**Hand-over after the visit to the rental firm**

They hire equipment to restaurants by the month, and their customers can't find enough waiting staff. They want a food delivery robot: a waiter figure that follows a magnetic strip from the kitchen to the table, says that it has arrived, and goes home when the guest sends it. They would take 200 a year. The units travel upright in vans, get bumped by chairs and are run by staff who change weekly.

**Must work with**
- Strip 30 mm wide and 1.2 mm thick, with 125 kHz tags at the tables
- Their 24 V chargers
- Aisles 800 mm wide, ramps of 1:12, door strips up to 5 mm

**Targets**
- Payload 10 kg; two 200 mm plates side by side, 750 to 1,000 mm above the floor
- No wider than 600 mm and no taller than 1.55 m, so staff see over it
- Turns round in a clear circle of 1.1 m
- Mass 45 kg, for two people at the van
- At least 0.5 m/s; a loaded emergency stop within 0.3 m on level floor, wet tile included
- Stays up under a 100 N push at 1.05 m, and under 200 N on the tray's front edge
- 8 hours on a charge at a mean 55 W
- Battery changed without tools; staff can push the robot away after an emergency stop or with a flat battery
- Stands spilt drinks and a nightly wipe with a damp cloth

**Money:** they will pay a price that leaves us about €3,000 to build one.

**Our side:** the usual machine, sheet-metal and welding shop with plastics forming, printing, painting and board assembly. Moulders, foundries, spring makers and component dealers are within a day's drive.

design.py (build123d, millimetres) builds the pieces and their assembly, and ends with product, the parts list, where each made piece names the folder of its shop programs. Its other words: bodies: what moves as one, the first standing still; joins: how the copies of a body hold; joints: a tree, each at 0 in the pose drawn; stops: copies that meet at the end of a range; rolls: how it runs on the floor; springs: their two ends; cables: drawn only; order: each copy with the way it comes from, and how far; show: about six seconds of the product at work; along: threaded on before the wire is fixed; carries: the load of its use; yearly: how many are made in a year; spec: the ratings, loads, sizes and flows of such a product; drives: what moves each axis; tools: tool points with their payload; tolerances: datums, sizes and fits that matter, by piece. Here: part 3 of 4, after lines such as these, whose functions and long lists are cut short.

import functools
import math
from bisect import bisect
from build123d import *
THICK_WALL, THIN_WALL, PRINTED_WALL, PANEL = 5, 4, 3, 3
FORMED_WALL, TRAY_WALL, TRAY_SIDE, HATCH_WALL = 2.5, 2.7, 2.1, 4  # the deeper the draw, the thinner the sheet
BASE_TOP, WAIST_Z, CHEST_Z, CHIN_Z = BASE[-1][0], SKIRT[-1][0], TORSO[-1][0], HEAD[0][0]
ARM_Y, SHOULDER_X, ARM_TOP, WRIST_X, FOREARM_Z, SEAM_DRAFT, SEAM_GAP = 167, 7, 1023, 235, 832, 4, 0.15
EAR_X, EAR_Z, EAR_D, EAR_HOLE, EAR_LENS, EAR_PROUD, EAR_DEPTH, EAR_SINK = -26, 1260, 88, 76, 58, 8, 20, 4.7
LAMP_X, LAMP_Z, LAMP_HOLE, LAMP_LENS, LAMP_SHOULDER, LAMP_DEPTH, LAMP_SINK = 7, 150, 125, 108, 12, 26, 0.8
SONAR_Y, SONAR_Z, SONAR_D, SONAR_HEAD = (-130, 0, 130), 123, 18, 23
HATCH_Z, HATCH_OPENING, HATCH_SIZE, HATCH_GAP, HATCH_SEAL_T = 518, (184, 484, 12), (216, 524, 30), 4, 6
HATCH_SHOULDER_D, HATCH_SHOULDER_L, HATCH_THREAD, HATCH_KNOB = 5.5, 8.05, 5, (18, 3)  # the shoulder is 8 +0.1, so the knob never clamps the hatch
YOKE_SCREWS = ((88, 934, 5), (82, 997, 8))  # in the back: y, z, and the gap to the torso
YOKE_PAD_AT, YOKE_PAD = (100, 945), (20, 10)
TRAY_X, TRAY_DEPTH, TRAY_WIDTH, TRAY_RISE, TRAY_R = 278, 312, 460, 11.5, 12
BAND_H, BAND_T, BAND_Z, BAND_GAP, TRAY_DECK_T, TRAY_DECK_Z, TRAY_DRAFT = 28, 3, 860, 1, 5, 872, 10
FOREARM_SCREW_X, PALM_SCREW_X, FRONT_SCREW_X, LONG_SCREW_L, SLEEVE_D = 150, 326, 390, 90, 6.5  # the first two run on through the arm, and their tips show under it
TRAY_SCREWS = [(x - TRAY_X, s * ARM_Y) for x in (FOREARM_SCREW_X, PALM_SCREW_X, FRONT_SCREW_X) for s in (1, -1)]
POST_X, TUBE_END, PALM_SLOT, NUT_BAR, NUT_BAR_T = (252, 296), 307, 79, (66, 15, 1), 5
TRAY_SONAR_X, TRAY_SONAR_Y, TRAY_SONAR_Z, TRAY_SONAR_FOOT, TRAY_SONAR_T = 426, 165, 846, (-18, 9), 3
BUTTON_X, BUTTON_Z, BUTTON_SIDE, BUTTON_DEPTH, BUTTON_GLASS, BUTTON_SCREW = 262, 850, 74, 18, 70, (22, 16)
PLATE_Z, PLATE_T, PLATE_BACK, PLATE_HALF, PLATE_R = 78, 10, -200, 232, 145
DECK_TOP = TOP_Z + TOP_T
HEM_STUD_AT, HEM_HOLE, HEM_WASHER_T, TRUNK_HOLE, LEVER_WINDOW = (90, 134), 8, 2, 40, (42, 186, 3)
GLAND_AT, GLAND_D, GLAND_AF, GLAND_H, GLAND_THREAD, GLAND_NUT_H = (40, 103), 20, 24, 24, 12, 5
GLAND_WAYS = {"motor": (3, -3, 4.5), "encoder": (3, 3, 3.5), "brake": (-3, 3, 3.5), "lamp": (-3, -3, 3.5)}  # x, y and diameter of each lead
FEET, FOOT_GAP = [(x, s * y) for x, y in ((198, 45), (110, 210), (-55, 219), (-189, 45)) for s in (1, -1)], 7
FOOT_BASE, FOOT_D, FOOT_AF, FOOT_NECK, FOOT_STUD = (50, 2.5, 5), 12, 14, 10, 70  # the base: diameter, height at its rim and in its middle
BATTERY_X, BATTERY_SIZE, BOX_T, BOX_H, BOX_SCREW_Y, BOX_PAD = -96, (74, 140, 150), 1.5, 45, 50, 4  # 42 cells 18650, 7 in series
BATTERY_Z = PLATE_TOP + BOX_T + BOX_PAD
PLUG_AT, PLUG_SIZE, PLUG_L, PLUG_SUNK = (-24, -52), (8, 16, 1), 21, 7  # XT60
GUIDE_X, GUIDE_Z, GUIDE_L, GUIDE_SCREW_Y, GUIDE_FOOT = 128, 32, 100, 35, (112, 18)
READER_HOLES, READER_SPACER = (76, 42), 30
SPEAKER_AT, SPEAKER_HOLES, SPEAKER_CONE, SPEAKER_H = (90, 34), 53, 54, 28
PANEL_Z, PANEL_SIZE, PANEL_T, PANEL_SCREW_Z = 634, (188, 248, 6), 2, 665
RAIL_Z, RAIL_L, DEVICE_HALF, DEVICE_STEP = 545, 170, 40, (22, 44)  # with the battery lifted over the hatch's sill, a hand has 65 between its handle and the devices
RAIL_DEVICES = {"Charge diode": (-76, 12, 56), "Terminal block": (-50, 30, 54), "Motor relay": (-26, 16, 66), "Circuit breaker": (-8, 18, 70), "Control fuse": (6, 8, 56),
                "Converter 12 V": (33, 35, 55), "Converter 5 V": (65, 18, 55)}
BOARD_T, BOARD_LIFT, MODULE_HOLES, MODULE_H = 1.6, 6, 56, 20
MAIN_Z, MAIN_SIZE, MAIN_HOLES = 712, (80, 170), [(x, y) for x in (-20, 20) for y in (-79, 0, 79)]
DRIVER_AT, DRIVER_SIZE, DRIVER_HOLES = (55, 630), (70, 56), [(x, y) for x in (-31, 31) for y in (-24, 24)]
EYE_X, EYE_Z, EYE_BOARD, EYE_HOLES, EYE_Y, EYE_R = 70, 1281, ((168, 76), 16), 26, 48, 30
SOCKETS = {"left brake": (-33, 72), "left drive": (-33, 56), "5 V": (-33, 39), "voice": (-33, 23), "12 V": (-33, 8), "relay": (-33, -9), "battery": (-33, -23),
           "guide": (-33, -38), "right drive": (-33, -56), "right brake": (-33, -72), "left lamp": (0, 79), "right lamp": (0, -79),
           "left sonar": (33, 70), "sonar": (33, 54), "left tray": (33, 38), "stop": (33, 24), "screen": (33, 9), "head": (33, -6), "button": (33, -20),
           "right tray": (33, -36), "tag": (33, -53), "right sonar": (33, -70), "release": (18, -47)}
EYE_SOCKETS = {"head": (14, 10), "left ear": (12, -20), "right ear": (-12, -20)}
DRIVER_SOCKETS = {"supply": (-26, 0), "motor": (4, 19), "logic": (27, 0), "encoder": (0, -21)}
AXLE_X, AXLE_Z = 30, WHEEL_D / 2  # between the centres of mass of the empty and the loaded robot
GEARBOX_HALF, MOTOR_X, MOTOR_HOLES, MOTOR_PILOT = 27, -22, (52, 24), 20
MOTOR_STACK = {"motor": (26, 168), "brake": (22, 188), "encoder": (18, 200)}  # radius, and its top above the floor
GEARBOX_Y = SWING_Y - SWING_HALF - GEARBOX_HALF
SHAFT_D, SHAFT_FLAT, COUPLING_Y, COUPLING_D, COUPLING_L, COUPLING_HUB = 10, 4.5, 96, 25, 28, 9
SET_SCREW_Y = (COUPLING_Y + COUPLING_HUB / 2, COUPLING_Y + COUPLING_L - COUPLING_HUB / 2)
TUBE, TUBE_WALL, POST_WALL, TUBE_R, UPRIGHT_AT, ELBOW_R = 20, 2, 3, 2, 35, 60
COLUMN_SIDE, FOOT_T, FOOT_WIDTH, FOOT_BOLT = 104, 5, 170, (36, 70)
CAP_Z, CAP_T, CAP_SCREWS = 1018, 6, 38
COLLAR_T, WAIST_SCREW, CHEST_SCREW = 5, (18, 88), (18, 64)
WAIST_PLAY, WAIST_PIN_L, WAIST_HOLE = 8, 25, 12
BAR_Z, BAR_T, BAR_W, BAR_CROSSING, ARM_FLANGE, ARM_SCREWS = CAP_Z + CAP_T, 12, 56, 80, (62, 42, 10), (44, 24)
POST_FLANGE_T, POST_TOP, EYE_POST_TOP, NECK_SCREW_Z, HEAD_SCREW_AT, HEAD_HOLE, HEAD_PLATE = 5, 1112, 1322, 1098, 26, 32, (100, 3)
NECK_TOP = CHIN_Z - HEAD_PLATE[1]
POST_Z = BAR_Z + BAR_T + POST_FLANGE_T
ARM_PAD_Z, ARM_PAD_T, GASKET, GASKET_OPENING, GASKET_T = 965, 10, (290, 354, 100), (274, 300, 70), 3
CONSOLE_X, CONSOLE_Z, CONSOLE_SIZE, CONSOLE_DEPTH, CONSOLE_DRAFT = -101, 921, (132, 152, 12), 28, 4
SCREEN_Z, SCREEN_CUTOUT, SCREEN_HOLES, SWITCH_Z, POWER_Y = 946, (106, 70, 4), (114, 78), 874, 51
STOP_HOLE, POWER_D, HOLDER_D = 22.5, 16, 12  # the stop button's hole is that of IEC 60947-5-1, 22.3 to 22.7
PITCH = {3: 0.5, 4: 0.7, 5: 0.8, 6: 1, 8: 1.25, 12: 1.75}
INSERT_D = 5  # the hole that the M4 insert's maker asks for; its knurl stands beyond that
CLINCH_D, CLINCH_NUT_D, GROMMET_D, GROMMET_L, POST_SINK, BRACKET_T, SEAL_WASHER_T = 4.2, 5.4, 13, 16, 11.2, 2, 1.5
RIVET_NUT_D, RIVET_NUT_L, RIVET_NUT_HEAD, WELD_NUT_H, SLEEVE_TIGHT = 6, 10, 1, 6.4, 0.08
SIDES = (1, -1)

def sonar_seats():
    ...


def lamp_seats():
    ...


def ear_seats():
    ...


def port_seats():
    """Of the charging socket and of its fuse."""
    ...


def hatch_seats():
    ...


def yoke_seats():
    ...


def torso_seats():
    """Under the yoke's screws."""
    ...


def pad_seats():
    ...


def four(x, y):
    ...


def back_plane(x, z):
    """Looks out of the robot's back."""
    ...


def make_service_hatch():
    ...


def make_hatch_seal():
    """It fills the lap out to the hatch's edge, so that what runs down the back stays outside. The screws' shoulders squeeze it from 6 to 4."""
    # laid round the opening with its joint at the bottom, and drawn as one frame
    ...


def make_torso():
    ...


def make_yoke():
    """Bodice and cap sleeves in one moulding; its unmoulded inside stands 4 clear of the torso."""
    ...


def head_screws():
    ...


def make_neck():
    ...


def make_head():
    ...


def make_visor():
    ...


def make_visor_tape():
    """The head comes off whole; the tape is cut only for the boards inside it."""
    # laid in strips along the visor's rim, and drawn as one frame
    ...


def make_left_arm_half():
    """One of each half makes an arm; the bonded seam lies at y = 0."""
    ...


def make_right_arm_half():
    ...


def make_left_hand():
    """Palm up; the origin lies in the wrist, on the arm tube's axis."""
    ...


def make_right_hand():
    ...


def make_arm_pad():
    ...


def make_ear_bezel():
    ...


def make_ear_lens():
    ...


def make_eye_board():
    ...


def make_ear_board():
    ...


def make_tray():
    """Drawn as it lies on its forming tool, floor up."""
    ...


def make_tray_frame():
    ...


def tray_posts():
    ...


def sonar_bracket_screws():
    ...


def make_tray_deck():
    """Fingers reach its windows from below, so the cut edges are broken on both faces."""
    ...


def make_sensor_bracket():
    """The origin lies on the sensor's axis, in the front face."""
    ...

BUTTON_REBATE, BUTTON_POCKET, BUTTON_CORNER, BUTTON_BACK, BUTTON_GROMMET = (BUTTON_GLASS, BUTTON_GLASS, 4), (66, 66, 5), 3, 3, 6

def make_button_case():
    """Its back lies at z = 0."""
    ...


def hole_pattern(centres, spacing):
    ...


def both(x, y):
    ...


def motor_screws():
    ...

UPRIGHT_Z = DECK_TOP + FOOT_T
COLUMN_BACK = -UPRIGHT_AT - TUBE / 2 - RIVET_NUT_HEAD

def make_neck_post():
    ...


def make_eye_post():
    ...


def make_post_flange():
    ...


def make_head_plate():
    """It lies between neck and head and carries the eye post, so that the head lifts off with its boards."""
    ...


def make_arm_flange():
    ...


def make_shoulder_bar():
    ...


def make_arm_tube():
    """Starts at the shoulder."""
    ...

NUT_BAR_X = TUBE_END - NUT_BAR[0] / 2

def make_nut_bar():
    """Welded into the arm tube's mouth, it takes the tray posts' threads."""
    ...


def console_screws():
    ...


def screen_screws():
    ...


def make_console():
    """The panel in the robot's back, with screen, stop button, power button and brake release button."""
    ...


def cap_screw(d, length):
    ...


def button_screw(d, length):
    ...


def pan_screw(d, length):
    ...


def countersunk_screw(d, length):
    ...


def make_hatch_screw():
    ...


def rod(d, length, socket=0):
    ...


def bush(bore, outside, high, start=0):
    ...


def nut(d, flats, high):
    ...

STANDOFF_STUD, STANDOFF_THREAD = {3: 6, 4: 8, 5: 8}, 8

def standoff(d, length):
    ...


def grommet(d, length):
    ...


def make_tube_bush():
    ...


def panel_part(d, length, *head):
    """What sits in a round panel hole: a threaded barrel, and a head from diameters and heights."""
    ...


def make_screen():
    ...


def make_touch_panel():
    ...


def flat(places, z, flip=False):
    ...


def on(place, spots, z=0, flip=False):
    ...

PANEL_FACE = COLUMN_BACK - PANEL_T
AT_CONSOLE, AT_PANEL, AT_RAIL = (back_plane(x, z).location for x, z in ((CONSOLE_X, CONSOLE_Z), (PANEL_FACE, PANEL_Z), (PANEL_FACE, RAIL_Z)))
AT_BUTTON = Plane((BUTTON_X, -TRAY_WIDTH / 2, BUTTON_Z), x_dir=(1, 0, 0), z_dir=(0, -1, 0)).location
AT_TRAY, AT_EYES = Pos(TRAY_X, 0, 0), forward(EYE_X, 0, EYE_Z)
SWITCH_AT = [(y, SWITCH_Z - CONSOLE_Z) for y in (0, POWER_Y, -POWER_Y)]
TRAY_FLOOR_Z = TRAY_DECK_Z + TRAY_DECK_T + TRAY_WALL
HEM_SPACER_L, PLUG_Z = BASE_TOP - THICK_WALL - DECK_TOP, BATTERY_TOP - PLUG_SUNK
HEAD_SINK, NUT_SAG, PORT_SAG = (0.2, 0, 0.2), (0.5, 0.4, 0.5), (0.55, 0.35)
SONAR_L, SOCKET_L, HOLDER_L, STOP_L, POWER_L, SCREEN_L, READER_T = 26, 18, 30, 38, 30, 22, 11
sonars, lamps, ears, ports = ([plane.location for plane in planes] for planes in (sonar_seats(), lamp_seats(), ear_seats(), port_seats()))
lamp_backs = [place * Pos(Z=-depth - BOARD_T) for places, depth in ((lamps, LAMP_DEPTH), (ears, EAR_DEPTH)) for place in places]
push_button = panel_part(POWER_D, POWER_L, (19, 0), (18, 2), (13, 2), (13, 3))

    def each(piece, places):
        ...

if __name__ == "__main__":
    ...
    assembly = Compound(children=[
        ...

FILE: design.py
        Location() * make_hatch_seal(),  # Hatch seal-1
        Location() * make_service_hatch(),  # Service hatch-1
        *each(bush(4, INSERT_D, 4, -4), [plane.location for plane in hatch_seats() + torso_seats()] + flat(head_screws(), CHIN_Z, True)),  # Insert
        *each(make_hatch_screw(), [plane.offset(HATCH_SHOULDER_L).location for plane in hatch_seats()]),  # Hatch screw
        ports[0] * panel_part(POWER_D, SOCKET_L, (21, 0), (21, 9), (17, 12)),  # Charging socket-1
        ports[1] * panel_part(HOLDER_D, HOLDER_L, (15, 0), (15, 6), (11, 8)),  # Charge fuse holder-1
        *each(nut(POWER_D, 19, 3), [ports[0] * Pos(Z=-THICK_WALL - PORT_SAG[0] - 3), *on(AT_CONSOLE, SWITCH_AT[1:], -3)]),  # Panel nut
        ports[1] * Pos(Z=-THICK_WALL - PORT_SAG[1] - 3) * nut(HOLDER_D, 15, 3),  # Fuse holder nut-1

        Location() * make_torso(),  # Torso-1
        *each(bush(5.3, 15, 1.2), flat(four(*CHEST_SCREW), CHEST_Z)),  # Shell washer
        *each(cap_screw(5, 12), flat(four(*CHEST_SCREW), CHEST_Z + 1.2)),  # Shell screw
        *each(bush(4.2, 10, YOKE_SCREWS[0][2]), [plane.location for plane in torso_seats()[:2]]),  # Yoke washer
        *each(bush(4.2, 10, YOKE_SCREWS[1][2]), [plane.location for plane in torso_seats()[2:]]),  # Yoke spacer
        *each(rod(*YOKE_PAD), [plane.offset(YOKE_PAD[1] - 0.3).location for plane in pad_seats()]),  # Yoke pad
        Location() * make_yoke(),  # Yoke-1
        *each(button_screw(4, 16), [plane.location for plane in yoke_seats()]),  # Yoke screw
        AT_CONSOLE * make_console(),  # Console-1
        *each(standoff(4, COLUMN_BACK - CONSOLE_X), on(AT_CONSOLE, console_screws(), CONSOLE_X - COLUMN_BACK)),  # Console standoff
        *each(button_screw(4, 8), on(AT_CONSOLE, console_screws(), FORMED_WALL)),  # Console screw
        AT_CONSOLE * Pos(0, SCREEN_Z - CONSOLE_Z, FORMED_WALL) * make_screen(),  # Touch screen-1
        *each(cap_screw(3, 6), on(AT_CONSOLE, screen_screws(), 0, True)),  # Screen screw
        AT_CONSOLE * Pos(*SWITCH_AT[0], FORMED_WALL) * panel_part(22, STOP_L, (29, 0), (29, 8), (18, 8), (18, 13), (40, 14), (40, 20), (30, 25)),  # Emergency stop button-1
        AT_CONSOLE * Pos(*SWITCH_AT[0], -4) * nut(22, 26, 4),  # Stop button nut-1
        AT_CONSOLE * Pos(*SWITCH_AT[1], FORMED_WALL) * push_button,  # Power button-1
        AT_CONSOLE * Pos(*SWITCH_AT[2], FORMED_WALL) * push_button,  # Brake release button-1

        Pos(Z=BAR_Z) * make_shoulder_bar(),  # Shoulder bar-1
        *each(make_arm_flange(), flat(both(SHOULDER_X, ARM_Y), CAP_Z)),  # Arm flange
        *each(make_arm_tube(), flat(both(SHOULDER_X, ARM_Y), CAP_Z)),  # Arm tube
        *each(make_nut_bar(), flat(both(NUT_BAR_X, ARM_Y), FOREARM_Z + TUBE / 2 - TUBE_WALL - NUT_BAR_T)),  # Nut bar
        *each(grommet(SLEEVE_D, TUBE + 1), flat(both(FOREARM_SCREW_X, ARM_Y), FOREARM_Z + TUBE / 2)),  # Arm sleeve
        *each(cap_screw(6, 20), flat(hole_pattern(both(SHOULDER_X, ARM_Y), ARM_SCREWS), BAR_Z + BAR_T)),  # Shoulder screw
        *each(make_arm_pad(), flat(both(SHOULDER_X, ARM_Y), ARM_PAD_Z)),  # Arm pad
        *each(make_left_arm_half(), flat(both(0, ARM_Y), 0)),  # Left arm half
        *each(make_right_arm_half(), flat(both(0, ARM_Y), 0)),  # Right arm half
        Pos(WRIST_X, ARM_Y, FOREARM_Z) * make_left_hand(),  # Left hand-1
        Pos(WRIST_X, -ARM_Y, FOREARM_Z) * make_right_hand(),  # Right hand-1
        *each(standoff(5, TRAY_DECK_Z - FOREARM_Z - TUBE / 2), on(AT_TRAY, tray_posts(), FOREARM_Z + TUBE / 2)),  # Tray post
        AT_TRAY * Pos(Z=BAND_Z) * make_tray_frame(),  # Tray frame-1

        AT_TRAY * Pos(Z=TRAY_DECK_Z) * make_tray_deck(),  # Tray deck-1
        *each(countersunk_screw(5, 12), on(AT_TRAY, tray_posts(), TRAY_DECK_Z + TRAY_DECK_T)),  # Post screw
        AT_TRAY * Pos(Z=TRAY_FLOOR_Z) * Rot(X=180) * make_tray(),  # Tray-1
        *each(bush(4, 10, SEAL_WASHER_T), on(AT_TRAY, TRAY_SCREWS, TRAY_FLOOR_Z)),  # Sealing washer
        *each(pan_screw(4, LONG_SCREW_L), on(AT_TRAY, TRAY_SCREWS[:4], TRAY_FLOOR_Z + SEAL_WASHER_T)),  # Long tray screw
        *each(button_screw(4, 10), on(AT_TRAY, TRAY_SCREWS[4:], TRAY_FLOOR_Z + SEAL_WASHER_T)),  # Tray screw
        *each(make_sensor_bracket(), flat(both(TRAY_SONAR_X, TRAY_SONAR_Y), TRAY_SONAR_Z)),  # Sensor bracket
        *each(cap_screw(3, 6), on(AT_TRAY, sonar_bracket_screws(), TRAY_DECK_Z - TRAY_SONAR_T, True)),  # Bracket screw
        AT_BUTTON * make_button_case(),  # Button case-1
        *each(cap_screw(3, 6), on(AT_BUTTON, [(s * BUTTON_SCREW[0], BUTTON_SCREW[1]) for s in SIDES], BUTTON_BACK)),  # Case screw
        AT_BUTTON * Pos(Z=BUTTON_BACK) * grommet(BUTTON_GROMMET, 4),  # Button grommet-1
        AT_BUTTON * Pos(Z=BUTTON_DEPTH - PANEL) * make_touch_panel(),  # Touch button-1

        Pos(Z=BAR_Z + BAR_T) * make_post_flange(),  # Post flange-1
        Pos(Z=POST_Z) * make_neck_post(),  # Neck post-1
        Pos(Z=NECK_TOP) * make_head_plate(),  # Head plate-1
        Pos(Z=CHIN_Z) * make_eye_post(),  # Eye post-1
        *each(make_tube_bush(), [Pos(Z=POST_TOP), Pos(Z=EYE_POST_TOP)]),  # Tube bush
        *each(cap_screw(6, 25), flat(four(CAP_SCREWS / 2, CAP_SCREWS / 2), POST_Z)),  # Column screw
        Location() * make_neck(),  # Neck-1
        *each(cap_screw(4, 12), flat(head_screws(), NECK_TOP - THIN_WALL, True)),  # Neck screw
        back_plane(-TUBE / 2 - 4, NECK_SCREW_Z).location * cap_screw(3, 8),  # Hub screw-1
        Location() * make_head(),  # Head-1
        *each(make_ear_bezel(), ears),  # Ear bezel
        *each(make_ear_lens(), [place * Pos(Z=-PANEL) for place in ears]),  # Ear lens
        *each(make_ear_board(), lamp_backs[2:]),  # Ear board
        *each(standoff(3, EYE_X - TUBE / 2), on(AT_EYES, both(0, EYE_HOLES), TUBE / 2 - EYE_X)),  # Eye standoff
        AT_EYES * make_eye_board(),  # Eye board-1
        *each(cap_screw(3, 6), on(AT_EYES, both(0, EYE_HOLES), BOARD_T)),  # Eye screw
        Location() * make_visor_tape(),  # Visor tape-1
        Location() * make_visor(),  # Visor-1
    ])


# ================================================================ the product
X, Y, Z = Vector(1, 0, 0), Vector(0, 1, 0), Vector(0, 0, 1)
HANDS = (("left", 1, 1), ("right", -1, 2))
DEVICES = [f"{name}-1" for name in RAIL_DEVICES]
WHITE, PURPLE = "#f4f1ec paint", "#94587f paint"


def named(piece, *numbers):
    return [f"{piece}-{k}" for k in numbers]


def run(piece, first, last):
    return named(piece, *range(first, last + 1))


def made(material, finish, *names, **more):
    return {name: {"folder": name.lower().replace(" ", "_").replace("-", "_"), "material": material, "finish": finish, **more} for name in names}


def bought(what, *names, **more):
    return {name: {"bought": what, **more} for name in names}


def thread(d, start, end, male=False, pitch=None):
    return {"male": male, "d": d, "pitch": pitch or PITCH[d], "from": start, "to": end}


def bought_standoff(name, d, length):
    return bought(f"steel hex standoff M{d} x {length:g}, male and female", name, material="steel", finish="zinc steel",
                  threads=[thread(d, (0, 0, 0), (0, 0, -STANDOFF_STUD[d]), True), thread(d, (0, 0, length), (0, 0, length - STANDOFF_THREAD))])


def bought_panel_part(name, what, d, length, grams, finish):
    return bought(what, name, finish=finish, grams=grams, threads=[thread(d, (0, 0, 0), (0, 0, -length), True, 1)])


def bought_ring_nut(name, d, high):
    return bought(f"ring nut M{d} x 1", name, material="brass", finish="nickel", threads=[thread(d, (0, 0, 0), (0, 0, high), pitch=1)])


def put(copies, way=None, travel=40):
    copies = [copies] if isinstance(copies, str) else copies
    return {"put": copies} if way is None else {"put": copies, "from": tuple(way), "travel": travel}


def by_hatch(copy, *moves):
    return {"put": [copy], "path": [*moves, (-280, 0, 0)]}


def group(name, steps, way, travel):
    return [{"group": name, "steps": steps}, put("@" + name, way, travel)]


def drive_steps(hand, s, k):
    out, rings = Y * s, lambda n: named("Bearing outer ring", n) + named("Bearing inner ring", n)
    hub = [put(f"Axle-{k}"), put(rings(2 * k - 1), -out), put(rings(2 * k), out), put(f"Bearing housing-{k}", -out, 60), put(f"Circlip-{k}", out)]
    unit = [put(f"{hand.title()} swing arm-1"), put(f"Motor cheek-{k}", -out), put(f"Spring seat-{k}", Z), put(run("Housing nut", 4 * k - 3, 4 * k), -out, 20),
            put([f"Gearmotor-{k}", f"Gearmotor shaft-{k}", f"Brake lever-{k}"], -out),
            put(run("Motor screw", 4 * k - 3, 4 * k), out, 75), put(f"Coupling-{k}", out, 60), *group(f"{hand} hub", hub, out, 50), put(run("Housing screw", 4 * k - 3, 4 * k), out),
            put(run("Set screw", 2 * k - 1, 2 * k), -Z), put(f"Key-{k}", -Z), put(f"Drive wheel-{k}", out), put(f"Wheel washer-{k}", out),
            put(f"Wheel screw with thread lock-{k}", out)]
    block = [put(f"Pivot block-{k}"), put(f"Pivot bush-{2 * k - 1}", Y, 15), put(f"Pivot bush-{2 * k}", -Y, 15)]
    pivot = [*group(f"{hand} pivot", block, X, 100), put([f"Omni wheel sleeve-{k}", f"Omni wheel-{k}"], X, 70), put(run("Pivot shim", 3 * k - 2, 3 * k - 1), -Z, 30),
             put(f"Pivot pin-{k}", out, 70), put(f"Pivot shim-{3 * k}", -out, 15), put(f"Pivot clip-{k}", -X, 20)]
    return [put(run("Spring pin", 2 * k - 1, 2 * k), -Z), {"group": f"{hand} drive", "steps": unit + pivot}, {"put": [f"@{hand} drive"], "path": [(0, 0, -25), (0, s * 210, 0)]},
            put(run("Block screw", 2 * k - 1, 2 * k), -Z, 60)]


def arm_steps(hand, s, k):
    arm = [put(f"Arm tube-{k}"), put(f"Arm flange-{k}", Z), put(f"Nut bar-{k}", X, 75), put(f"Arm sleeve-{k}", Z), put(f"Arm pad-{k}", X, 60), put(f"{hand.title()} hand-1", X, 110),
           put(run("Tray post", 2 * k - 1, 2 * k), Z), put(f"Left arm half-{k}", Y), put(f"Right arm half-{k}", -Y)]
    return [*group(f"{hand} arm", arm, Y * s, 70), put(run("Shoulder screw", 4 * k - 3, 4 * k), Z), put(f"Cable grommet-{k + 1}", Z)]


def lamp_steps(kind, body, k, plane, way, first):
    lamp = [put(f"{body}-{k}"), put(f"{kind} lens-{k}", plane.z_dir), put(f"{kind} board-{k}", -plane.z_dir), put(run("Lamp screw", first, first + 1), -plane.z_dir)]
    return group(f"{kind.lower()} {k}", lamp, plane.z_dir * way, 35)


def from_both_sides(outer, inner, plane):
    return [put(outer, plane.z_dir), put(inner, -plane.z_dir, 35)]


def one_by_one(piece, first, planes):
    return [put(f"{piece}-{k}", plane.z_dir, 20) for k, plane in enumerate(planes, first)]


def caster(k):
    return [f"Caster plate-{k}", f"Caster fork-{k}", f"Caster wheel-{k}"]


# Screws in metal threads get medium thread lock, except the thumb screws and those that touch plastics. The hem nuts lock themselves; at 1 N m their washers press the nylon with 5 MPa.
# The column is welded from the cap down, each plate on its underside, so that the torch has room.
# Service by the hatch, which opens without a tool: battery, fuses, everything on the panel, speakers, the brakes' levers and the hem nuts. From below: wheels, casters, floor sensors and base lamps.
# One screw frees the head, and four more the yoke, which bares the arms' screws. For the drive units, skirt and base shell are lifted off.
ORDER = [
    put("Bottom plate-1"), put("Plate grommet-1", Z),
    *[put(caster(k), -Z) for k in (1, 2)], put(run("Caster screw", 1, 8), -Z, 90),
    *group("guide sensor", [put("Guide bracket-1"), put("Guide sensor-1", X), put(run("Sensor screw", 1, 2), -X)], -Z, 50), put(run("Sensor screw", 3, 4), -Z, 70),
    put(run("Reader spacer", 1, 4), -Z), put("Tag reader-1", -Z), put(run("Reader screw", 1, 4), -Z, 60),
    *[step for hand in HANDS for step in drive_steps(*hand)],
    put("Counterweight-1", Z), put(run("Counterweight screw", 1, 2), Z, 60),
    *[step for k in range(1, len(FEET) + 1) for step in group(f"foot {k}", [put(f"Anti-tip foot-{k}"), put(f"Lock nut-{k}", Z)], -Z, 30)],
    put("Battery box-1", Z, 60), put(run("Box screw", 1, 2), Z, 60), put("Battery pad-1", Z, 60),
    put(run("Pillar", 1, 4), Z), put(run("Plate screw", 1, 4), -Z), put(run("Spring", 1, 2), Z),
    *group("top deck", [put("Top deck-1"), put(run("Foot nut", 1, 4), -Z), put(run("Hem screw", 1, 4), -Z, 50), put(run("Guide screw", 1, 2), Z, 80), put(run("Spring spacer", 1, 2), -Z, 70),
                        put(run("Spring guide", 1, 2), -Z), put(run("Buffer", 1, 2), -Z, 50), put(run("Speaker", 1, 2), Z), put(run("Speaker screw", 1, 8), Z),
                        put(run("Cable gland", 1, 2), Z), put(run("Gland nut", 1, 2), -Z)], Z, 170),
    put(run("Pillar screw", 1, 4), Z), put(run("Buffer", 3, 4), -Z, 90), put(run("Buffer washer", 1, 2), -Z, 90), put(run("Buffer nut", 1, 2), -Z, 90),
    *group("column", [put("Column cap-1"), put(run("Front upright", 1, 2) + run("Rear upright", 1, 2), -Z), put("Chest plate-1", -Z, 790), put("Waist plate-1", -Z, 600),
                      put("Column foot-1", -Z), put(run("Rivet nut", 1, 10), -X), put("Cable grommet-1", -Z), put(run("Waist pin", 1, 4), Z)], Z, 40),
    put(run("Foot bolt", 1, 4), Z),
    *group("panel", [put("Mounting panel-1"), put(run("Board standoff", 1, 14) + run("Module nut", 1, 2), X), put(["Main board-1", *run("Motor driver board", 1, 2), "Voice module-1"], -X),
                     put(run("Board screw", 1, 14) + run("Module screw", 1, 2), -X)], -X, 40),
    put(run("Panel screw", 1, 2), -X), put("Mounting rail-1", -X), put(run("Panel screw", 3, 4), -X), *[put(device, Y, RAIL_L) for device in DEVICES],
    put(run("Hem spacer", 1, 4), Z),
    *group("base shell", [put("Base shell-1"), put("Hem gasket-1", Z),
                          *[step for k, plane in enumerate(sonar_seats(), 1) for step in from_both_sides(f"Ultrasonic sensor-{k}", f"Sensor nut-{k}", plane)],
                          *[step for k, plane in enumerate(lamp_seats(), 1) for step in lamp_steps("Lamp", "Lamp surround", k, plane, -1, 2 * k - 1)]], Z, 1020),
    put(run("Hem washer", 1, 4), Z),
    *group("skirt", [put("Skirt-1"), *one_by_one("Insert", 1, hatch_seats()), put("Hatch seal-1", -X), *from_both_sides("Charging socket-1", "Panel nut-1", port_seats()[0]),
                     *from_both_sides("Charge fuse holder-1", "Fuse holder nut-1", port_seats()[1])], Z, 790),
    *[by_hatch(f"Hem {piece}-{first + k}", (0, 0, 130), (0, -y / 2, 0)) for k, (x, y) in enumerate(four(*HEM_STUD_AT)) for piece, first in (("washer", 5), ("nut", 1))],
    *group("torso", [put("Torso-1"), *one_by_one("Insert", 11, yoke_seats()), *one_by_one("Yoke washer", 1, yoke_seats()[:2]), *one_by_one("Yoke spacer", 1, yoke_seats()[2:]),
                     *one_by_one("Yoke pad", 1, pad_seats())], Z, 210),
    put(run("Shell washer", 1, 4), Z), put(run("Shell screw", 1, 4), Z), put("Shoulder bar-1", Z),
    *group("neck post", [put("Post flange-1"), put("Neck post-1", Z), put("Plate grommet-2", -Z), put("Tube bush-1", Z)], Z, 60), put(run("Column screw", 1, 4), Z, 80),
    *[step for hand in HANDS for step in arm_steps(*hand)],
    put("Yoke-1", Z, 200), *one_by_one("Yoke screw", 1, yoke_seats()), put(run("Console standoff", 1, 4), -X, 60),
    *group("console", [put("Console-1"), put(["Touch screen-1", "Emergency stop button-1", "Power button-1", "Brake release button-1"], -X),
                       put(run("Screen screw", 1, 4) + ["Stop button nut-1", *run("Panel nut", 2, 3)], X, 45)], -X, 50), put(run("Console screw", 1, 4), -X),
    *group("tray frame", [
        put("Tray frame-1"), put("Tray deck-1", Z),
        put(run("Sensor bracket", 1, 2), -Z), put(run("Bracket screw", 1, 4), -Z), put(run("Ultrasonic sensor", 4, 5), X), put(run("Sensor nut", 4, 5), -X),
        put("Button case-1", -Y), put([*run("Case screw", 1, 2), "Button grommet-1"], -Y), put("Touch button-1", -Y)], Z, 30),
    put(run("Post screw", 1, 4), Z), put("Tray-1", Z, 20), put(run("Sealing washer", 1, 6), Z), put(run("Long tray screw", 1, 4) + run("Tray screw", 1, 2), Z, 100),
    *group("head", [put("Head-1"), put(run("Insert", 15, 18), -Z),
                    *group("eye post", [put("Head plate-1"), put("Eye post-1", Z), put("Plate grommet-3", -Z), put("Tube bush-2", Z)], -Z, 210),
                    put("Neck-1", -Z), put(run("Neck screw", 1, 4), -Z, 70),
                    *[step for k, plane in enumerate(ear_seats(), 1) for step in lamp_steps("Ear", "Ear bezel", k, plane, 1, 2 * k + 3)],
                    put(run("Eye standoff", 1, 2), X, 135), put("Eye board-1", X, 75), put(run("Eye screw", 1, 2), X, 75), put("Visor tape-1", X, 100), put("Visor-1", X, 100)], Z, 70),
    put("Hub screw-1", -X, 55),
    by_hatch("Battery-1", (0, 0, HATCH_Z - HATCH_OPENING[1] / 2 - BATTERY_Z + 3)), by_hatch("Battery clamp-1", (0, 0, 50)),
    *[by_hatch(screw, (-20, 0, 0), (0, 0, 50)) for screw in run("Thumb screw", 1, 2)], by_hatch("Battery plug-1", (0, 0, 60)),
    put("Service hatch-1", -X), *one_by_one("Hatch screw", 1, hatch_seats()),
]


def cable(d, colour, *corners, start="chassis"):
    """Straight runs, joined by bends of a little over three diameters; all but its start lies on the chassis."""
    corners, through = [Vector(corner) for corner in corners], []
    ways = [(b - a).normalized() for a, b in zip(corners, corners[1:])]
    for corner, before, after in zip(corners[1:], ways, ways[1:]):
        reach = 3.2 * d * math.tan(math.radians(before.get_angle(after)) / 2)
        through += [(corner - before * reach, before), (corner + after * reach, after)]
    points = [(corners[0], ways[0]), *through, (corners[-1], ways[-1])]
    return {"d": d, "finish": f"{colour} PVC", "through": [[start if k < 3 else "chassis", tuple(point), tuple(way)] for k, (point, way) in enumerate(points)]}


def rise(x, y, *heights):
    return [(x, y, z) for z in heights]


def off_panel(y, z, *depths):
    return [(PANEL_FACE - depth, y, z) for depth in depths]


def plug(name, depth):
    """From a depth behind the panel into a socket of the main board."""
    return off_panel(SOCKETS[name][1], MAIN_Z + SOCKETS[name][0], depth, BOARD_LIFT + BOARD_T)


def driver_plug(name, s, depth):
    return off_panel(s * DRIVER_AT[0] - DRIVER_SOCKETS[name][0], DRIVER_AT[1] + DRIVER_SOCKETS[name][1], depth, BOARD_LIFT + BOARD_T)


def clamp(y, end, depth, reach=13):
    """Out of a clamp of a device on the rail; end is 1 for its top and -1 for its bottom."""
    face = DEVICE_HALF if depth < DEVICE_STEP[1] else DEVICE_STEP[0]
    return rise(PANEL_FACE - depth, y, RAIL_Z + end * face, RAIL_Z + end * (DEVICE_HALF + reach))


def link(d, end, depth, a, b):
    return cable(d, "red", *clamp(a, end, depth), *clamp(b, end, depth)[::-1])


def behind(plane, *depths, at=(0, 0)):
    return [plane.from_local_coords((*at, -depth)) for depth in depths]


def beside_column(s, lane, *end):
    """Up the side of a rear upright, and round the panel's edge."""
    x, y, (back, _, z) = LANES[lane][0] - UPRIGHT_AT, UPRIGHT_AT + TUBE + LANES[lane][1], end[0]
    edge = s * (PANEL_SIZE[0] / 2 + 12 + LANES[lane][1])
    return [*rise(x, s * y, 360, z), (x, edge, z), (back, edge, z), *end]


def in_gland(s, lane):
    return GLAND_AT[0] + GLAND_WAYS[lane][0], s * GLAND_AT[1] + GLAND_WAYS[lane][1]


def through_deck(s, lane, low, *end):
    return [*rise(*in_gland(s, lane), low, DECK_TOP + 60), *beside_column(s, lane, *end)]


def trunk(name, z, depth=26):
    """From a height inside the column over the panel's top edge to the main board."""
    x, y = TRUNK[name]
    fan, over = SOCKETS[name][1] * 0.29, MAIN_Z + 62
    return [(x, y, z), (x, y, over + (30 if z > over else -60)), (x, fan, over), (PANEL_FACE - depth, fan, over), *plug(name, depth)]


def motor_lead(hand, s, part, *end):
    """It leaves the swinging motor in a free loop, whose long side lies across the motion and only bends; the gland holds it fast in the deck."""
    (r, top), (loop_x, loop_y) = MOTOR_STACK[part], LEAD_LOOP
    loop = [(AXLE_X + MOTOR_X + r, GEARBOX_Y), (loop_x, GEARBOX_Y), (loop_x, loop_y), (in_gland(s, part)[0], loop_y)]
    return cable(GLAND_WAYS[part][2], "black", *((x, s * y, top - 6) for x, y in loop), *through_deck(s, part, top - 6, *end), start=f"{hand} swing arm")


def through_arm(name, s, lane, *start):
    """Into the palm, up the arm tube, over the shoulder bar and down the column."""
    x, y, low, arc = SHOULDER_X + lane, s * ARM_Y + lane, FOREARM_Z - 3, ELBOW_R * math.tan(math.radians(15))
    elbow = [(SHOULDER_X + ELBOW_R - arc, y, low), (SHOULDER_X + arc, y, low + arc + 2), (SHOULDER_X, y, low + ELBOW_R - arc)]
    past_sleeve = [(FOREARM_SCREW_X + t * 20, s * ARM_Y + math.copysign(5.5, lane), low) for t in SIDES]
    return cable(3.5, "grey", *start, *rise(WRIST_X + PALM_SLOT, y, OVER_PALM, low), *past_sleeve, *elbow, (x, y, OVER_BAR), *rise(x - 2, s * BAR_CROSSING, OVER_BAR, CAP_Z - 3.5), *trunk(name, CAP_Z - 3.5))


OVER_BAR, OVER_PALM, SWITCH_X, SONAR_BACK, UNDER_RAIL = BAR_Z + BAR_T + 7, TRAY_SONAR_Z + 7, CONSOLE_X - FORMED_WALL, TRAY_SONAR_X - SONAR_L, RAIL_Z - DEVICE_HALF - 20
SOCKET_SEAT, HOLDER_SEAT = port_seats()
DIODE_Y, BLOCK_Y, RELAY_Y, BREAKER_Y, CONTROL_Y, TWELVE_Y, FIVE_Y = (y for y, width, depth in RAIL_DEVICES.values())
PLUS, DRIVES, MINUS, RETURN, SWITCHED = (BLOCK_Y + 6 * k for k in range(-2, 3))  # the block's five terminals; minus and return are bridged
# Where each cable lies in the bundle beside the column, and in the one inside it.
LANES = {"motor": (-6, -1), "encoder": (6, -2), "brake": (0, -6), "lamp": (-1, 7), "guide": (5, 5), "speaker": (11, -6)}
TRUNK = {"left sonar": (4, 8), "sonar": (4, 3), "right sonar": (4, -8), "tag": (0, 0), "left tray": (7, 9), "right tray": (5, -11), "button": (10, -6), "head": (0, 0),
         "stop": (-6, 7), "screen": (-1, 5), "release": (-5, -14), "guide": (-6, -8)}
LEAD_LOOP = (80, 142)  # its front and its outer side

# Supply rails
#   24 V: battery 20 Ah, the 15 A main fuse in its lid, XT60 plug, 2.5 mm2 to the terminal block. No clamp there takes more than one wire.
#   Charging, 3 A: GX16 socket, 5 A fuse, charge diode, terminal block. The diode keeps the socket's pins and their wire dead;
#     the third pole reaches the main board in the relay's cable, and keeps the relay off while the charger is plugged in.
#   24 V drives, 7.2 A at peak: motor relay, 10 A breaker, terminal block, 1.5 mm2 to each driver board (DRV8874, limited to 3.6 A).
#     The charge diode's second input leads from this rail back to the battery, past relay and breaker: it takes what the motors generate when the robot is pushed, and blocks the other way.
#   24 V switched, 2 A: 4 A control fuse, power button, terminal block, both converters, and the main board's "battery" socket, by which it shows the charge and warns when that is low.
#   12 V 3 A: relay coil, both brakes (0.35 A each), guide sensor, voice module, touch button, eyes, ear lamps and base lamps, all by way of the main board.
#   5 V 3 A: main board (3.3 V for its controller), tag reader, screen, five ultrasonic sensors, and the encoders by way of the driver boards.
# Each motor hangs on its driver's "motor" socket and its encoder on "encoder"; "logic" leads to the main board's "left drive" or "right drive".
# The bridges make the usual stops. The brakes hang on the main board's "left brake" and "right brake", and their springs apply them whenever the 12 V is gone.
# The stop button feeds the relay's coil and both brakes, so it cuts the drives and brakes the wheels while the logic stays on.
# To push the robot, staff hold the release button beside it. One pole bridges the power button, the other feeds both brakes through the main board's "release" socket,
#   past stop button and controller; a diode keeps that feed from the relay. So it works after an emergency stop, with the power off, and on the tenth of the charge at which the robot parks.
#   With no battery at all, the levers behind the hatch free the brakes.
# Every other sensor and lamp has the socket of its name.
# A lead fits only sockets of its own pin-out. Power: XT30 for the drivers' 24 V; JST VH with 2 poles for 5 V, 3 for 12 V and 4 for the motors.
#   Stop circuit: latching JST XA with 2 poles for the brakes, 3 for the stop button and 4 for the relay. JST PH: 2 poles for the battery's sense, 3 for the release button, 4 for the guide sensor.
#   JST XH: 2 poles for lamps and head, 3 for the touch button, 4 for the sensors, encoders and screen on 5 V, 5 for the voice module and 6 for the drivers' logic.
# The ties that hold the cables to uprights and decks, the cable plugs and the spare length under the head are left out
CABLES = [
    # the battery's leads and the charging wires pass beside the battery's way to the hatch, and under the rail the battery's leads stay within 20 of the panel
    *[cable(3.5, colour, *rise(BATTERY_X + PLUG_AT[0], PLUG_AT[1] + 4 * s, PLUG_Z + PLUG_L, PLUG_Z + PLUG_L + 17 + 3 * s), (BATTERY_X + PLUG_AT[0], -106, PLUG_Z + PLUG_L + 30 + 3 * s),
            *rise(PANEL_FACE + 4 - 3 * s, -106, 350, UNDER_RAIL), *clamp(pole, -1, 18, 20)[::-1]) for colour, s, pole in (("red", -1, PLUS), ("black", 1, MINUS))],
    cable(2.5, "black", *clamp(MINUS, -1, 6, 8), *rise(-FOOT_BOLT[0] - 5, -FOOT_BOLT[1], UNDER_RAIL + 12, UPRIGHT_Z + 8)),  # bonds the chassis to minus
    link(3.5, -1, 10, PLUS, RELAY_Y), link(3.5, 1, 10, RELAY_Y - 4, BREAKER_Y + 4), link(3.5, -1, 16, BREAKER_Y, DRIVES), link(3.5, 1, 16, PLUS, CONTROL_Y),
    cable(3.5, "red", *clamp(DIODE_Y, 1, 30), *clamp(PLUS, 1, 8)[::-1]),
    cable(3.5, "red", *clamp(DRIVES, -1, 30), *clamp(DIODE_Y, -1, 14)[::-1]),  # the drives' way back to the battery
    cable(2.5, "red", *behind(SOCKET_SEAT, SOCKET_L, 39), *behind(HOLDER_SEAT, 39, HOLDER_L, at=(0, -3))),
    cable(2.5, "red", *behind(HOLDER_SEAT, HOLDER_L, 38, at=(0, 3)), *clamp(DIODE_Y, -1, 30, 11)[::-1]),
    cable(2.5, "black", *behind(SOCKET_SEAT, SOCKET_L, 30, at=(-5, -2)), (PANEL_FACE - 13, -92, UNDER_RAIL - 5), *clamp(RETURN, -1, 13, 25)[::-1]),
    cable(2, "yellow", *behind(SOCKET_SEAT, SOCKET_L, 27, at=(-4, 3)), *rise(PANEL_FACE - 50, -93, UNDER_RAIL - 15, RAIL_Z + DEVICE_HALF + 6), *clamp(RELAY_Y, 1, 56, 6)[::-1]),  # charger sense
    *[cable(2.5, "red", *clamp(y, -1, 18, 20), *rise(-12, lane, UNDER_RAIL, SWITCH_Z + up), (-12, -POWER_Y, SWITCH_Z + up), (SWITCH_X + POWER_L, -POWER_Y, SWITCH_Z + up))
      for y, lane, up in ((CONTROL_Y, 5, 3), (SWITCHED, -4, -3))],  # power button
    *[cable(2.5, "red", *((SWITCH_X + POWER_L + out, s * POWER_Y, SWITCH_Z + up) for s, out in ((1, 0), (1, 18), (-1, 18), (-1, 0)))) for up in (6, -6)],  # the release button bridges it
    cable(3.5, "grey", (SWITCH_X + POWER_L, POWER_Y, SWITCH_Z), (-18, POWER_Y, SWITCH_Z), (-18, TRUNK["release"][1], SWITCH_Z - 20), *trunk("release", SWITCH_Z - 44, 31)),
    *[cable(5, "black", *clamp((DRIVES + MINUS) / 2, 1, 37 + 3 * s, 18), *driver_plug("supply", s, 37 + 3 * s)) for s in SIDES],
    *[lead for name, y, depth in (("12 V", TWELVE_Y, 22), ("5 V", FIVE_Y, 28)) for lead in (
        cable(4, "black", *clamp((RETURN + SWITCHED) / 2, 1, depth), *clamp(y - 4, 1, depth)[::-1]), cable(4, "black", *clamp(y + 4, 1, 34), *plug(name, 34)))],
    cable(3.5, "black", *clamp((RETURN + SWITCHED) / 2, 1, 48), *plug("battery", 48)),
    cable(3.5, "grey", *clamp(RELAY_Y, 1, 48), *plug("relay", 48)),
    *[lead for hand, s, k in HANDS for lead in (
        motor_lead(hand, s, "motor", *driver_plug("motor", s, 28)), motor_lead(hand, s, "encoder", *driver_plug("encoder", s, 26)),
        motor_lead(hand, s, "brake", *plug(f"{hand} brake", 26)), cable(4, "grey", *driver_plug("logic", s, 22)[::-1], *plug(f"{hand} drive", 22)))],
    cable(3.5, "grey", (SWITCH_X + STOP_L, TRUNK["stop"][1], SWITCH_Z), *trunk("stop", SWITCH_Z)),
    cable(4, "grey", (SWITCH_X + SCREEN_L, TRUNK["screen"][1], SCREEN_Z), *trunk("screen", SCREEN_Z)),
    cable(3.5, "grey", *trunk("tag", PLATE_Z - READER_SPACER)),
    cable(4, "grey", *rise(GUIDE_X + 10, 0, GUIDE_Z + 10, 140), *rise(*TRUNK["guide"], 140, 280), (TRUNK["guide"][0], -50, 320), *beside_column(-1, "guide", *plug("guide", 32))),
    *[cable(3.5, "grey", *behind(plane, SONAR_L, SONAR_L + 14), (150, y / 4, 165), *trunk(name, 190))
      for plane, y, name in zip(sonar_seats(), SONAR_Y, ("right sonar", "sonar", "left sonar"))],
    *[cable(3.5, "grey", *behind(plane, LAMP_DEPTH + BOARD_T, LAMP_DEPTH + 20), *through_deck(s, "lamp", LAMP_Z, *plug(f"{hand} lamp", 26))) for (hand, s, k), plane in zip(HANDS, lamp_seats())],
    cable(3.5, "grey", *off_panel(0, DRIVER_AT[1] + 15, MODULE_H, 42), *plug("voice", 42)),
    *[cable(3.5, "grey", *rise(SPEAKER_AT[0], s * SPEAKER_AT[1], DECK_TOP + SPEAKER_H, 300), (UPRIGHT_AT + TUBE, s * 50, 320), *beside_column(s, "speaker", *off_panel(s * 8, DRIVER_AT[1] - 10, 46, MODULE_H)))
      for s in SIDES],
    cable(4, "grey", (EYE_X, EYE_SOCKETS["head"][0], EYE_Z + EYE_SOCKETS["head"][1]), *rise(35, EYE_SOCKETS["head"][0], EYE_Z + EYE_SOCKETS["head"][1], EYE_POST_TOP + 24),
          *trunk("head", EYE_POST_TOP + 24)),
    *[cable(3.5, "grey", (EYE_X, y, EYE_Z + z), (30, y, EYE_Z + z), *behind(plane, EAR_DEPTH + 40, EAR_DEPTH + BOARD_T))
      for (y, z), plane in zip((EYE_SOCKETS["left ear"], EYE_SOCKETS["right ear"]), ear_seats())],
    *[through_arm(f"{hand} tray", s, -2 * s, (SONAR_BACK, s * TRAY_SONAR_Y, OVER_PALM), (PALM_SCREW_X + 10, s * (ARM_Y - 18), OVER_PALM)) for hand, s, k in HANDS],
    through_arm("button", -1, -2, (BUTTON_X, 6 + PANEL - BUTTON_DEPTH - TRAY_WIDTH / 2, BUTTON_Z), (BUTTON_X, -205, BUTTON_Z), (WRIST_X + PALM_SLOT, -205, OVER_PALM)),
]

CASTER = "swivel caster 60 mm with ball races, soft polyurethane tyre, 50 kg"
OMNI_WHEEL = "omni wheel 100 x 30 with polyurethane rollers and ball-bearing hub, bore 10, 35 kg"
GEARMOTOR = "DC gear motor 24 V 40 W 3000 rpm, bevel and spur gears 30:1, with Hall encoder, suppression capacitors and spring-applied brake 0.06 N m, 12 V, with a latching hand release whose switch opens the motor's lead"
BATTERY = "lithium-ion battery 24 V 20 Ah with protection board, thermistor, handle, 15 A blade fuse, and XT60 socket and plug"

product = {
    "name": "Restaurant food delivery robot",
    "yearly": 200,
    "pieces": {
        **made("PA6", PURPLE, "Base shell", "Yoke"),
        **made("PA6", WHITE, "Skirt", "Torso"),
        **made("PA6", WHITE, "Head", inside="#101c90 paint"),
        **made("ABS", WHITE, "Service hatch", "Left arm half", "Right arm half"),
        **made("PETG", WHITE, "Neck", "Left hand", "Right hand"),
        **made("ABS", "#f4f1ec plastic", "Ear bezel", inside="#e01428 paint"),
        **made("ABS", "black plastic", "Tray", "Console"),
        **made("ABS", "black plastic", "Lamp surround", inside="#600a0e paint"),
        **made("acrylic", "#1424d0 clear", "Visor"),
        **made("acrylic", "#e01428 clear", "Ear lens"),
        **made("acrylic", "#a00c10 clear", "Lamp lens"),
        **made("foam", "dark grey foam", "Arm pad", "Hem gasket", "Battery pad"),
        **made("FR4", "green plastic", "Main board", "Motor driver board"),
        **made("FR4", "blue plastic", "Eye board"),
        **made("FR4", "red plastic", "Ear board", "Lamp board"),
        **made("mild steel S235", "black paint", "Bottom plate", "Top deck", "Left swing arm", "Right swing arm", "Motor cheek", "Spring seat", "Counterweight", "Battery box", "Battery clamp", "Column foot",
               "Front upright", "Rear upright", "Waist plate", "Chest plate", "Column cap", "Post flange", "Neck post", "Arm flange", "Arm tube", "Nut bar"),
        **made("mild steel S235", WHITE, "Head plate", "Eye post"),
        **made("aluminium 5052-H32", "aluminium", "Guide bracket", "Mounting panel"),
        **made("aluminium 5052-H32", "#58524e anodised aluminium", "Tray frame", "Tray deck", "Sensor bracket"),
        **made("aluminium 6061-T6", "aluminium", "Shoulder bar", "Pivot block", "Bearing housing", "Button case"),
        **made("free-cutting steel 11SMnPb30", "zinc steel", "Pillar", "Spring guide"),
        **made("steel C45", "blackened steel", "Axle", "Pivot pin"),
        **made("spring steel", "blackened steel", "Spring"),

        **bought(GEARMOTOR, "Gearmotor", finish="dark grey paint", grams=1600,
                 threads=[thread(4, (x, s * GEARBOX_HALF, z), (x, s * (GEARBOX_HALF - 10), z)) for x, z in motor_screws() for s in SIDES]),
        **bought(GEARMOTOR, "Gearmotor shaft", material="steel", finish="steel", grams=50),
        **bought(GEARMOTOR, "Brake lever", material="steel", finish="red paint", grams=30),
        **bought("Oldham coupling 25 x 28, bores 10 and 10, 4.7 N m, for 1.5 mm of offset", "Coupling", finish="aluminium", grams=30,
                 threads=[thread(4, (COUPLING_D / 2, 0, y), (SHAFT_D / 2, 0, y)) for y in SET_SCREW_Y]),
        **bought("drive wheel 125 x 30, soft non-marking rubber tyre with a friction of at least 0.4 on wet tile, on an aluminium hub, bore 12 with keyway", "Drive wheel", finish="dark grey rubber", grams=430),
        **bought("BEARING 6001", "Bearing outer ring", "Bearing inner ring"),
        **bought("circlip DIN 472 28 x 1.2", "Circlip", material="spring steel", finish="blackened steel", flexible=True),
        **bought("parallel key DIN 6885 A 4 x 4 x 16", "Key", material="steel", finish="steel"),
        **bought("sintered bronze flanged bush 10 x 14 x 10", "Pivot bush", material="bronze", finish="bronze"),
        **bought("rubber buffer ring 17 x 7.7 x 5", "Buffer", material="rubber", finish="black rubber"),
        **bought(CASTER, "Caster plate", "Caster fork", material="steel", finish="zinc steel", grams=85),
        **bought(CASTER, "Caster wheel", finish="dark grey rubber", grams=70),
        **bought(OMNI_WHEEL, "Omni wheel sleeve", material="steel", finish="steel", grams=25),
        **bought(OMNI_WHEEL, "Omni wheel", finish="dark grey rubber", grams=280),
        **bought("pack of shim washers DIN 988 10 x 16, picked from 0.1, 0.2, 0.5 and 1", "Pivot shim", material="steel", finish="steel"),
        **bought("nylon cable gland M20 x 1.5 with slit four-hole insert", "Cable gland", material="PA6", finish="black plastic", threads=[thread(GLAND_D, (0, 0, 0), (0, 0, -GLAND_THREAD), True, 1.5)]),
        **bought("nylon lock nut M20 x 1.5", "Gland nut", material="PA6", finish="black plastic", threads=[thread(GLAND_D, (0, 0, 0), (0, 0, GLAND_NUT_H), pitch=1.5)]),
        **bought("soft closed-cell EPDM foam tape 6 mm, self-adhesive, from the roll", "Hatch seal", material="foam", finish="white foam"),
        **bought("knurled flat thumb screw M4 x 5 with shoulder 5.5 x 8", "Hatch screw", material="stainless steel", finish="stainless steel",
                 threads=[thread(4, (0, 0, -HATCH_SHOULDER_L), (0, 0, -HATCH_SHOULDER_L - HATCH_THREAD), True)]),
        **bought(BATTERY, "Battery", finish="blue plastic", grams=3000), **bought(BATTERY, "Battery plug", finish="yellow plastic", grams=5),
        **bought("magnetic guide sensor, 8 points, 12 V, RS-232", "Guide sensor", finish="black plastic", grams=90, threads=[thread(4, (0, y, 0), (8, y, 0)) for _, y in both(0, GUIDE_SCREW_Y)]),
        **bought("RFID tag reader 125 kHz, 5 V", "Tag reader", finish="black plastic", grams=70),
        **bought("loudspeaker 66 mm, 8 ohm 3 W", "Speaker", finish="black paint", grams=130),
        **bought("DC-DC converter 24 V to 5 V 3 A with rail clip", "Converter 5 V", finish="black plastic", grams=70),
        **bought("DC-DC converter 24 V to 12 V 3 A with rail clip", "Converter 12 V", finish="black plastic", grams=120),
        **bought("voice playback module 12 V with 2 x 3 W amplifier", "Voice module", finish="black plastic", grams=50),
        **bought("top-hat rail EN 60715 35 x 7.5, 170 long", "Mounting rail", material="steel", finish="zinc steel"),
        **bought("terminal block of 5 terminals with 4 clamps each, 4 mm2, 32 A, with bridge and rail clip", "Terminal block", finish="light grey plastic", grams=80),
        **bought("ideal diode module 60 V 10 A with two inputs, a common output and rail clip", "Charge diode", finish="light grey plastic", grams=40),
        **bought("fuse terminal with 4 A fuse 5 x 20 and rail clip", "Control fuse", finish="black plastic", grams=20),
        **bought("relay 30 V DC 16 A, coil 12 V, with rail clip", "Motor relay", finish="dark grey plastic", grams=90),
        **bought("circuit breaker 10 A DC with rail clip", "Circuit breaker", finish="white plastic", grams=110),
        **bought("touch screen 5 inch, serial, 5 V 2 W", "Touch screen", finish="black plastic", grams=190,
                 threads=[thread(3, (x, y, 0), (x, y, 4.5)) for x, y in four(SCREEN_HOLES[0] / 2, SCREEN_HOLES[1] / 2)]),
        **bought("lit capacitive touch button 70 x 70, 12 V", "Touch button", finish="#10121c plastic", grams=45),
        **bought_panel_part("Ultrasonic sensor", "ultrasonic sensor M18, 0.1 to 3 m, 5 V", SONAR_D, SONAR_L, 20, "#2a1626 plastic"),
        **bought_panel_part("Emergency stop button", "emergency stop button 22 mm, latching, normally closed, 3 A", 22, STOP_L, 60, "red plastic"),
        **bought_panel_part("Power button", "latching power switch 16 mm, 36 V 5 A", POWER_D, POWER_L, 18, "stainless steel"),
        **bought_panel_part("Brake release button", "momentary push button 16 mm, two poles, normally open, 36 V 5 A", POWER_D, POWER_L, 18, "blue plastic"),
        **bought_panel_part("Charging socket", "charging socket GX16, 3 poles, 7 A, with cap", POWER_D, SOCKET_L, 18, "black rubber"),
        **bought_panel_part("Charge fuse holder", "panel fuse holder with 5 A fuse 5 x 20", HOLDER_D, HOLDER_L, 8, "black plastic"),

        **bought_ring_nut("Sensor nut", SONAR_D, 4), **bought_ring_nut("Stop button nut", 22, 4), **bought_ring_nut("Panel nut", POWER_D, 3), **bought_ring_nut("Fuse holder nut", HOLDER_D, 3),
        **bought_standoff("Waist pin", 5, WAIST_PIN_L), **bought_standoff("Console standoff", 4, COLUMN_BACK - CONSOLE_X),
        **bought_standoff("Tray post", 5, TRAY_DECK_Z - FOREARM_Z - TUBE / 2), **bought_standoff("Eye standoff", 3, EYE_X - TUBE / 2),
        **bought("knurled thumb screw DIN 464 M4 x 12", "Thumb screw", material="steel", finish="zinc steel", threads=[thread(4, (0, 0, 0), (0, 0, -12), True)]),
        **bought("pan head screw DIN 7985 M4 x 90, hexalobular socket, A2", "Long tray screw", material="stainless steel", finish="stainless steel",
                 threads=[thread(4, (0, 0, 0), (0, 0, -LONG_SCREW_L), True)]),
        **bought("rigid levelling foot M12 x 70, base 50, steel", "Anti-tip foot", material="steel", finish="blackened steel",
                 threads=[thread(FOOT_D, (0, 0, FOOT_NECK + FOOT_STUD), (0, 0, FOOT_NECK), True)]),
        **bought("square weld nut DIN 928 M8", "Foot nut", material="steel", finish="black paint", threads=[thread(8, (0, 0, 0), (0, 0, WELD_NUT_H))]),
        **bought("knurled rivet nut M4, flat head, grip 0.5 to 3", "Rivet nut", material="steel", finish="zinc steel", threads=[thread(4, (0, 0, -4), (0, 0, -RIVET_NUT_L))]),
        **bought("acrylic foam tape 1 mm, sticky on both sides, from the roll", "Visor tape", material="foam", finish="#101438 foam"),
        **bought("hard rubber spacer 4.2 x 10 x 5", "Yoke washer", material="rubber", finish="black rubber"),
        **bought("hard rubber spacer 4.2 x 10 x 8", "Yoke spacer", material="rubber", finish="black rubber"),
        **bought("self-adhesive foam pad 20 x 10", "Yoke pad", material="foam", finish="dark grey foam"),
        **bought("bonded sealing washer M4, 10 x 1.5, stainless steel and EPDM", "Sealing washer", material="stainless steel", finish="stainless steel"),
        **bought("aluminium spacer 6.5 x 25 x 55", "Spring spacer", material="aluminium", finish="aluminium"),
        **bought("aluminium spacer 5.3 x 20 x 10", "Hem spacer", material="aluminium", finish="aluminium"),
        **bought("spring pin ISO 8752 5 x 20", "Spring pin", material="spring steel", finish="blackened steel"),
        **bought("extra large washer ISO 7094 M5", "Hem washer", material="steel", finish="zinc steel"),
        **bought("large washer ISO 7093 M5", "Shell washer", material="steel", finish="zinc steel"),
        **bought("nylon grommet bush for a 13 hole, 16 long", "Plate grommet", material="PA6", finish="black plastic"),
        **bought("nylon grommet bush for a 13 hole, 6 long", "Cable grommet", material="PA6", finish="black plastic"),
        **bought("ribbed nylon end bush for square tube 20 x 3, bore 8", "Tube bush", material="PA6", finish="black plastic"),
        **bought("nylon grommet bush for a 6 hole", "Button grommet", material="PA6", finish="black plastic"),
        **bought("nylon flanged sleeve 4.5 x 6.5 x 21", "Arm sleeve", material="PA6", finish="white plastic"),
        **bought("nylon spacer 4.3 x 8 x 30", "Reader spacer", material="PA6", finish="white plastic"),
        **bought("shaft end washer 5.3 x 18 x 2", "Wheel washer", material="steel", finish="zinc steel"),
        **bought("large washer ISO 7093 M6", "Buffer washer", material="steel", finish="zinc steel"),
        **bought("ISO4762 M3x6", "Board screw", "Screen screw", "Case screw", "Eye screw", "Bracket screw"), **bought("ISO4762 M3x8", "Lamp screw", "Hub screw"),
        **bought("ISO4762 M4x8", "Sensor screw", "Speaker screw", "Module screw"),
        **bought("ISO4762 M4x10", "Motor screw"), **bought("ISO4762 M4x12", "Housing screw", "Neck screw"), **bought("ISO4762 M4x50", "Reader screw"),
        **bought("ISO4762 M5x12", "Shell screw", "Wheel screw with thread lock"), **bought("ISO7380 M5x40", "Hem screw"),
        **bought("ISO4762 M6x20", "Shoulder screw"), **bought("ISO4762 M6x25", "Column screw"), **bought("ISO4762 M6x50", "Block screw"), **bought("ISO4762 M6x70", "Guide screw"),
        **bought("ISO4762 M8x20", "Pillar screw", "Foot bolt", "Plate screw"), **bought("ISO4762 M8x35", "Counterweight screw"), **bought("ISO4035 M12", "Lock nut"),
        **bought("ISO7380 M4x8", "Box screw", "Console screw"), **bought("ISO7380 M4x10", "Tray screw", finish="stainless steel"), **bought("ISO7380 M4x12", "Panel screw"),
        **bought("ISO7380 M4x16", "Yoke screw"), **bought("ISO7380 M6x10", "Caster screw"),
        **bought("ISO10642 M5x12", "Post screw"), **bought("ISO4026 M4x8", "Set screw"), **bought("ISO7040 M6", "Buffer nut"), **bought("ISO7040 M5", "Hem nut"),
        **bought("CLINCH M4", "Housing nut", "Module nut"), **bought("DIN6799 8", "Pivot clip"), **bought("INSERT M4x4", "Insert"), **bought("STANDOFF M3x8", "Board standoff"),
    },
    "bodies": {
        "chassis": ["Bottom plate-1"],
        **{f"{hand} swing arm": [f"{hand.title()} swing arm-1", *(f"{piece}-{k}" for piece in ("Motor cheek", "Spring seat", "Gearmotor", "Brake lever", "Bearing housing", "Circlip", "Pivot pin", "Pivot clip")),
                                 f"Omni wheel sleeve-{k}", *run("Pivot shim", 3 * k - 2, 3 * k),
                                 *run("Bearing outer ring", 2 * k - 1, 2 * k), *(copy for piece in ("Motor screw", "Housing screw", "Housing nut") for copy in run(piece, 4 * k - 3, 4 * k))] for hand, s, k in HANDS},
        **{f"{hand} wheel": [*(f"{piece}-{k}" for piece in ("Drive wheel", "Axle", "Key", "Wheel washer", "Wheel screw with thread lock", "Coupling", "Gearmotor shaft")),
                             *run("Bearing inner ring", 2 * k - 1, 2 * k), *run("Set screw", 2 * k - 1, 2 * k)] for hand, s, k in HANDS},
        **{f"caster {part} {k}": [f"Caster {part}-{k}"] for k in (1, 2) for part in ("fork", "wheel")},
        **{f"{hand} omni wheel": [f"Omni wheel-{k}"] for hand, s, k in HANDS},
    },
    "joins": [
        # MIG fillet welds; TIG on the tray frame; the foot nuts are projection-welded
        *[[upright, f"{piece}-1", "weld"] for upright in run("Front upright", 1, 2) + run("Rear upright", 1, 2) for piece in ("Column foot", "Waist plate", "Chest plate", "Column cap")],
        ["Neck post-1", "Post flange-1", "weld"], ["Eye post-1", "Head plate-1", "weld"], ["Tray deck-1", "Tray frame-1", "weld"],
        *[[f"Arm tube-{k}", f"{piece}-{k}", "weld"] for k in (1, 2) for piece in ("Arm flange", "Nut bar")],
        *[[f"{hand.title()} swing arm-1", f"{piece}-{k}", "weld"] for hand, s, k in HANDS for piece in ("Motor cheek", "Spring seat")],
        *[[foot_nut, "Top deck-1", "weld"] for foot_nut in run("Foot nut", 1, 4)],
        *[[f"Pivot bush-{k}", f"Pivot block-{(k + 1) // 2}", "press"] for k in range(1, 5)],
        *[[f"Bearing inner ring-{k}", f"Axle-{(k + 1) // 2}", "press"] for k in range(1, 5)],
        *[[f"Spring pin-{k}", piece, "press"] for k in range(1, 5) for piece in ("Bottom plate-1", f"Pivot block-{(k + 1) // 2}")],
        # board standoffs and clinch nuts clinch themselves, and the brass inserts are knurled and melted in; all are drawn without their teeth
        *[[copy, "Mounting panel-1", "press"] for copy in run("Board standoff", 1, 14) + run("Module nut", 1, 2)],
        *[[copy, f"{hand.title()} swing arm-1", "press"] for hand, s, k in HANDS for copy in run("Housing nut", 4 * k - 3, 4 * k)],
        *[[insert, shell, "press"] for shell, first, last in (("Skirt-1", 1, 10), ("Torso-1", 11, 14), ("Head-1", 15, 18)) for insert in run("Insert", first, last)],
        *[[f"Buffer-{k}", f"Spring guide-{k}", "press"] for k in (1, 2)],
        # the rivet nuts are upset behind the tube's wall, and the nylon bushes snap in by lips or ribs; both are drawn as tight sleeves
        *[[f"Rivet nut-{k}", f"Rear upright-{2 - k % 2}", "press"] for k in range(1, 11)],
        *[[f"Plate grommet-{k}", wall, "press"] for k, wall in enumerate(("Bottom plate-1", "Post flange-1", "Head plate-1"), 1)],
        *[[f"Cable grommet-{k}", wall, "press"] for k, wall in enumerate(("Column cap-1", *run("Arm flange", 1, 2)), 1)],
        *[[f"Arm sleeve-{k}", f"Arm tube-{k}", "press"] for k in (1, 2)],
        ["Button grommet-1", "Button case-1", "press"], ["Tube bush-1", "Neck post-1", "press"], ["Tube bush-2", "Eye post-1", "press"],
        # each device snaps on by its own spring clip; drawn as slid on from the rail's end
        *[[device, "Mounting rail-1", "clamp"] for device in DEVICES],
        # polyurethane adhesive; solvent cement on the arms' seams
        *[[a, b, "glue"] for hand, s, k in HANDS for a, b in (
            (f"Left arm half-{k}", f"Right arm half-{k}"), (f"Left arm half-{k}", f"{hand.title()} hand-1"), (f"Right arm half-{k}", f"{hand.title()} hand-1"),
            (f"Arm pad-{k}", f"Arm tube-{k}"), (f"{hand.title()} hand-1", f"Arm tube-{k}"), *((f"Yoke {piece}-{k}", "Torso-1") for piece in ("washer", "spacer", "pad")),
            (f"Lamp surround-{k}", "Base shell-1"), (f"Lamp lens-{k}", f"Lamp surround-{k}"), (f"Ear bezel-{k}", "Head-1"), (f"Ear lens-{k}", f"Ear bezel-{k}"))],
        # sticky-backed
        *[[a, b, "glue"] for a, b in (("Visor tape-1", "Head-1"), ("Visor-1", "Visor tape-1"), ("Touch button-1", "Button case-1"), ("Battery pad-1", "Battery box-1"), ("Hem gasket-1", "Base shell-1"),
                                      ("Hatch seal-1", "Skirt-1"))],
    ],
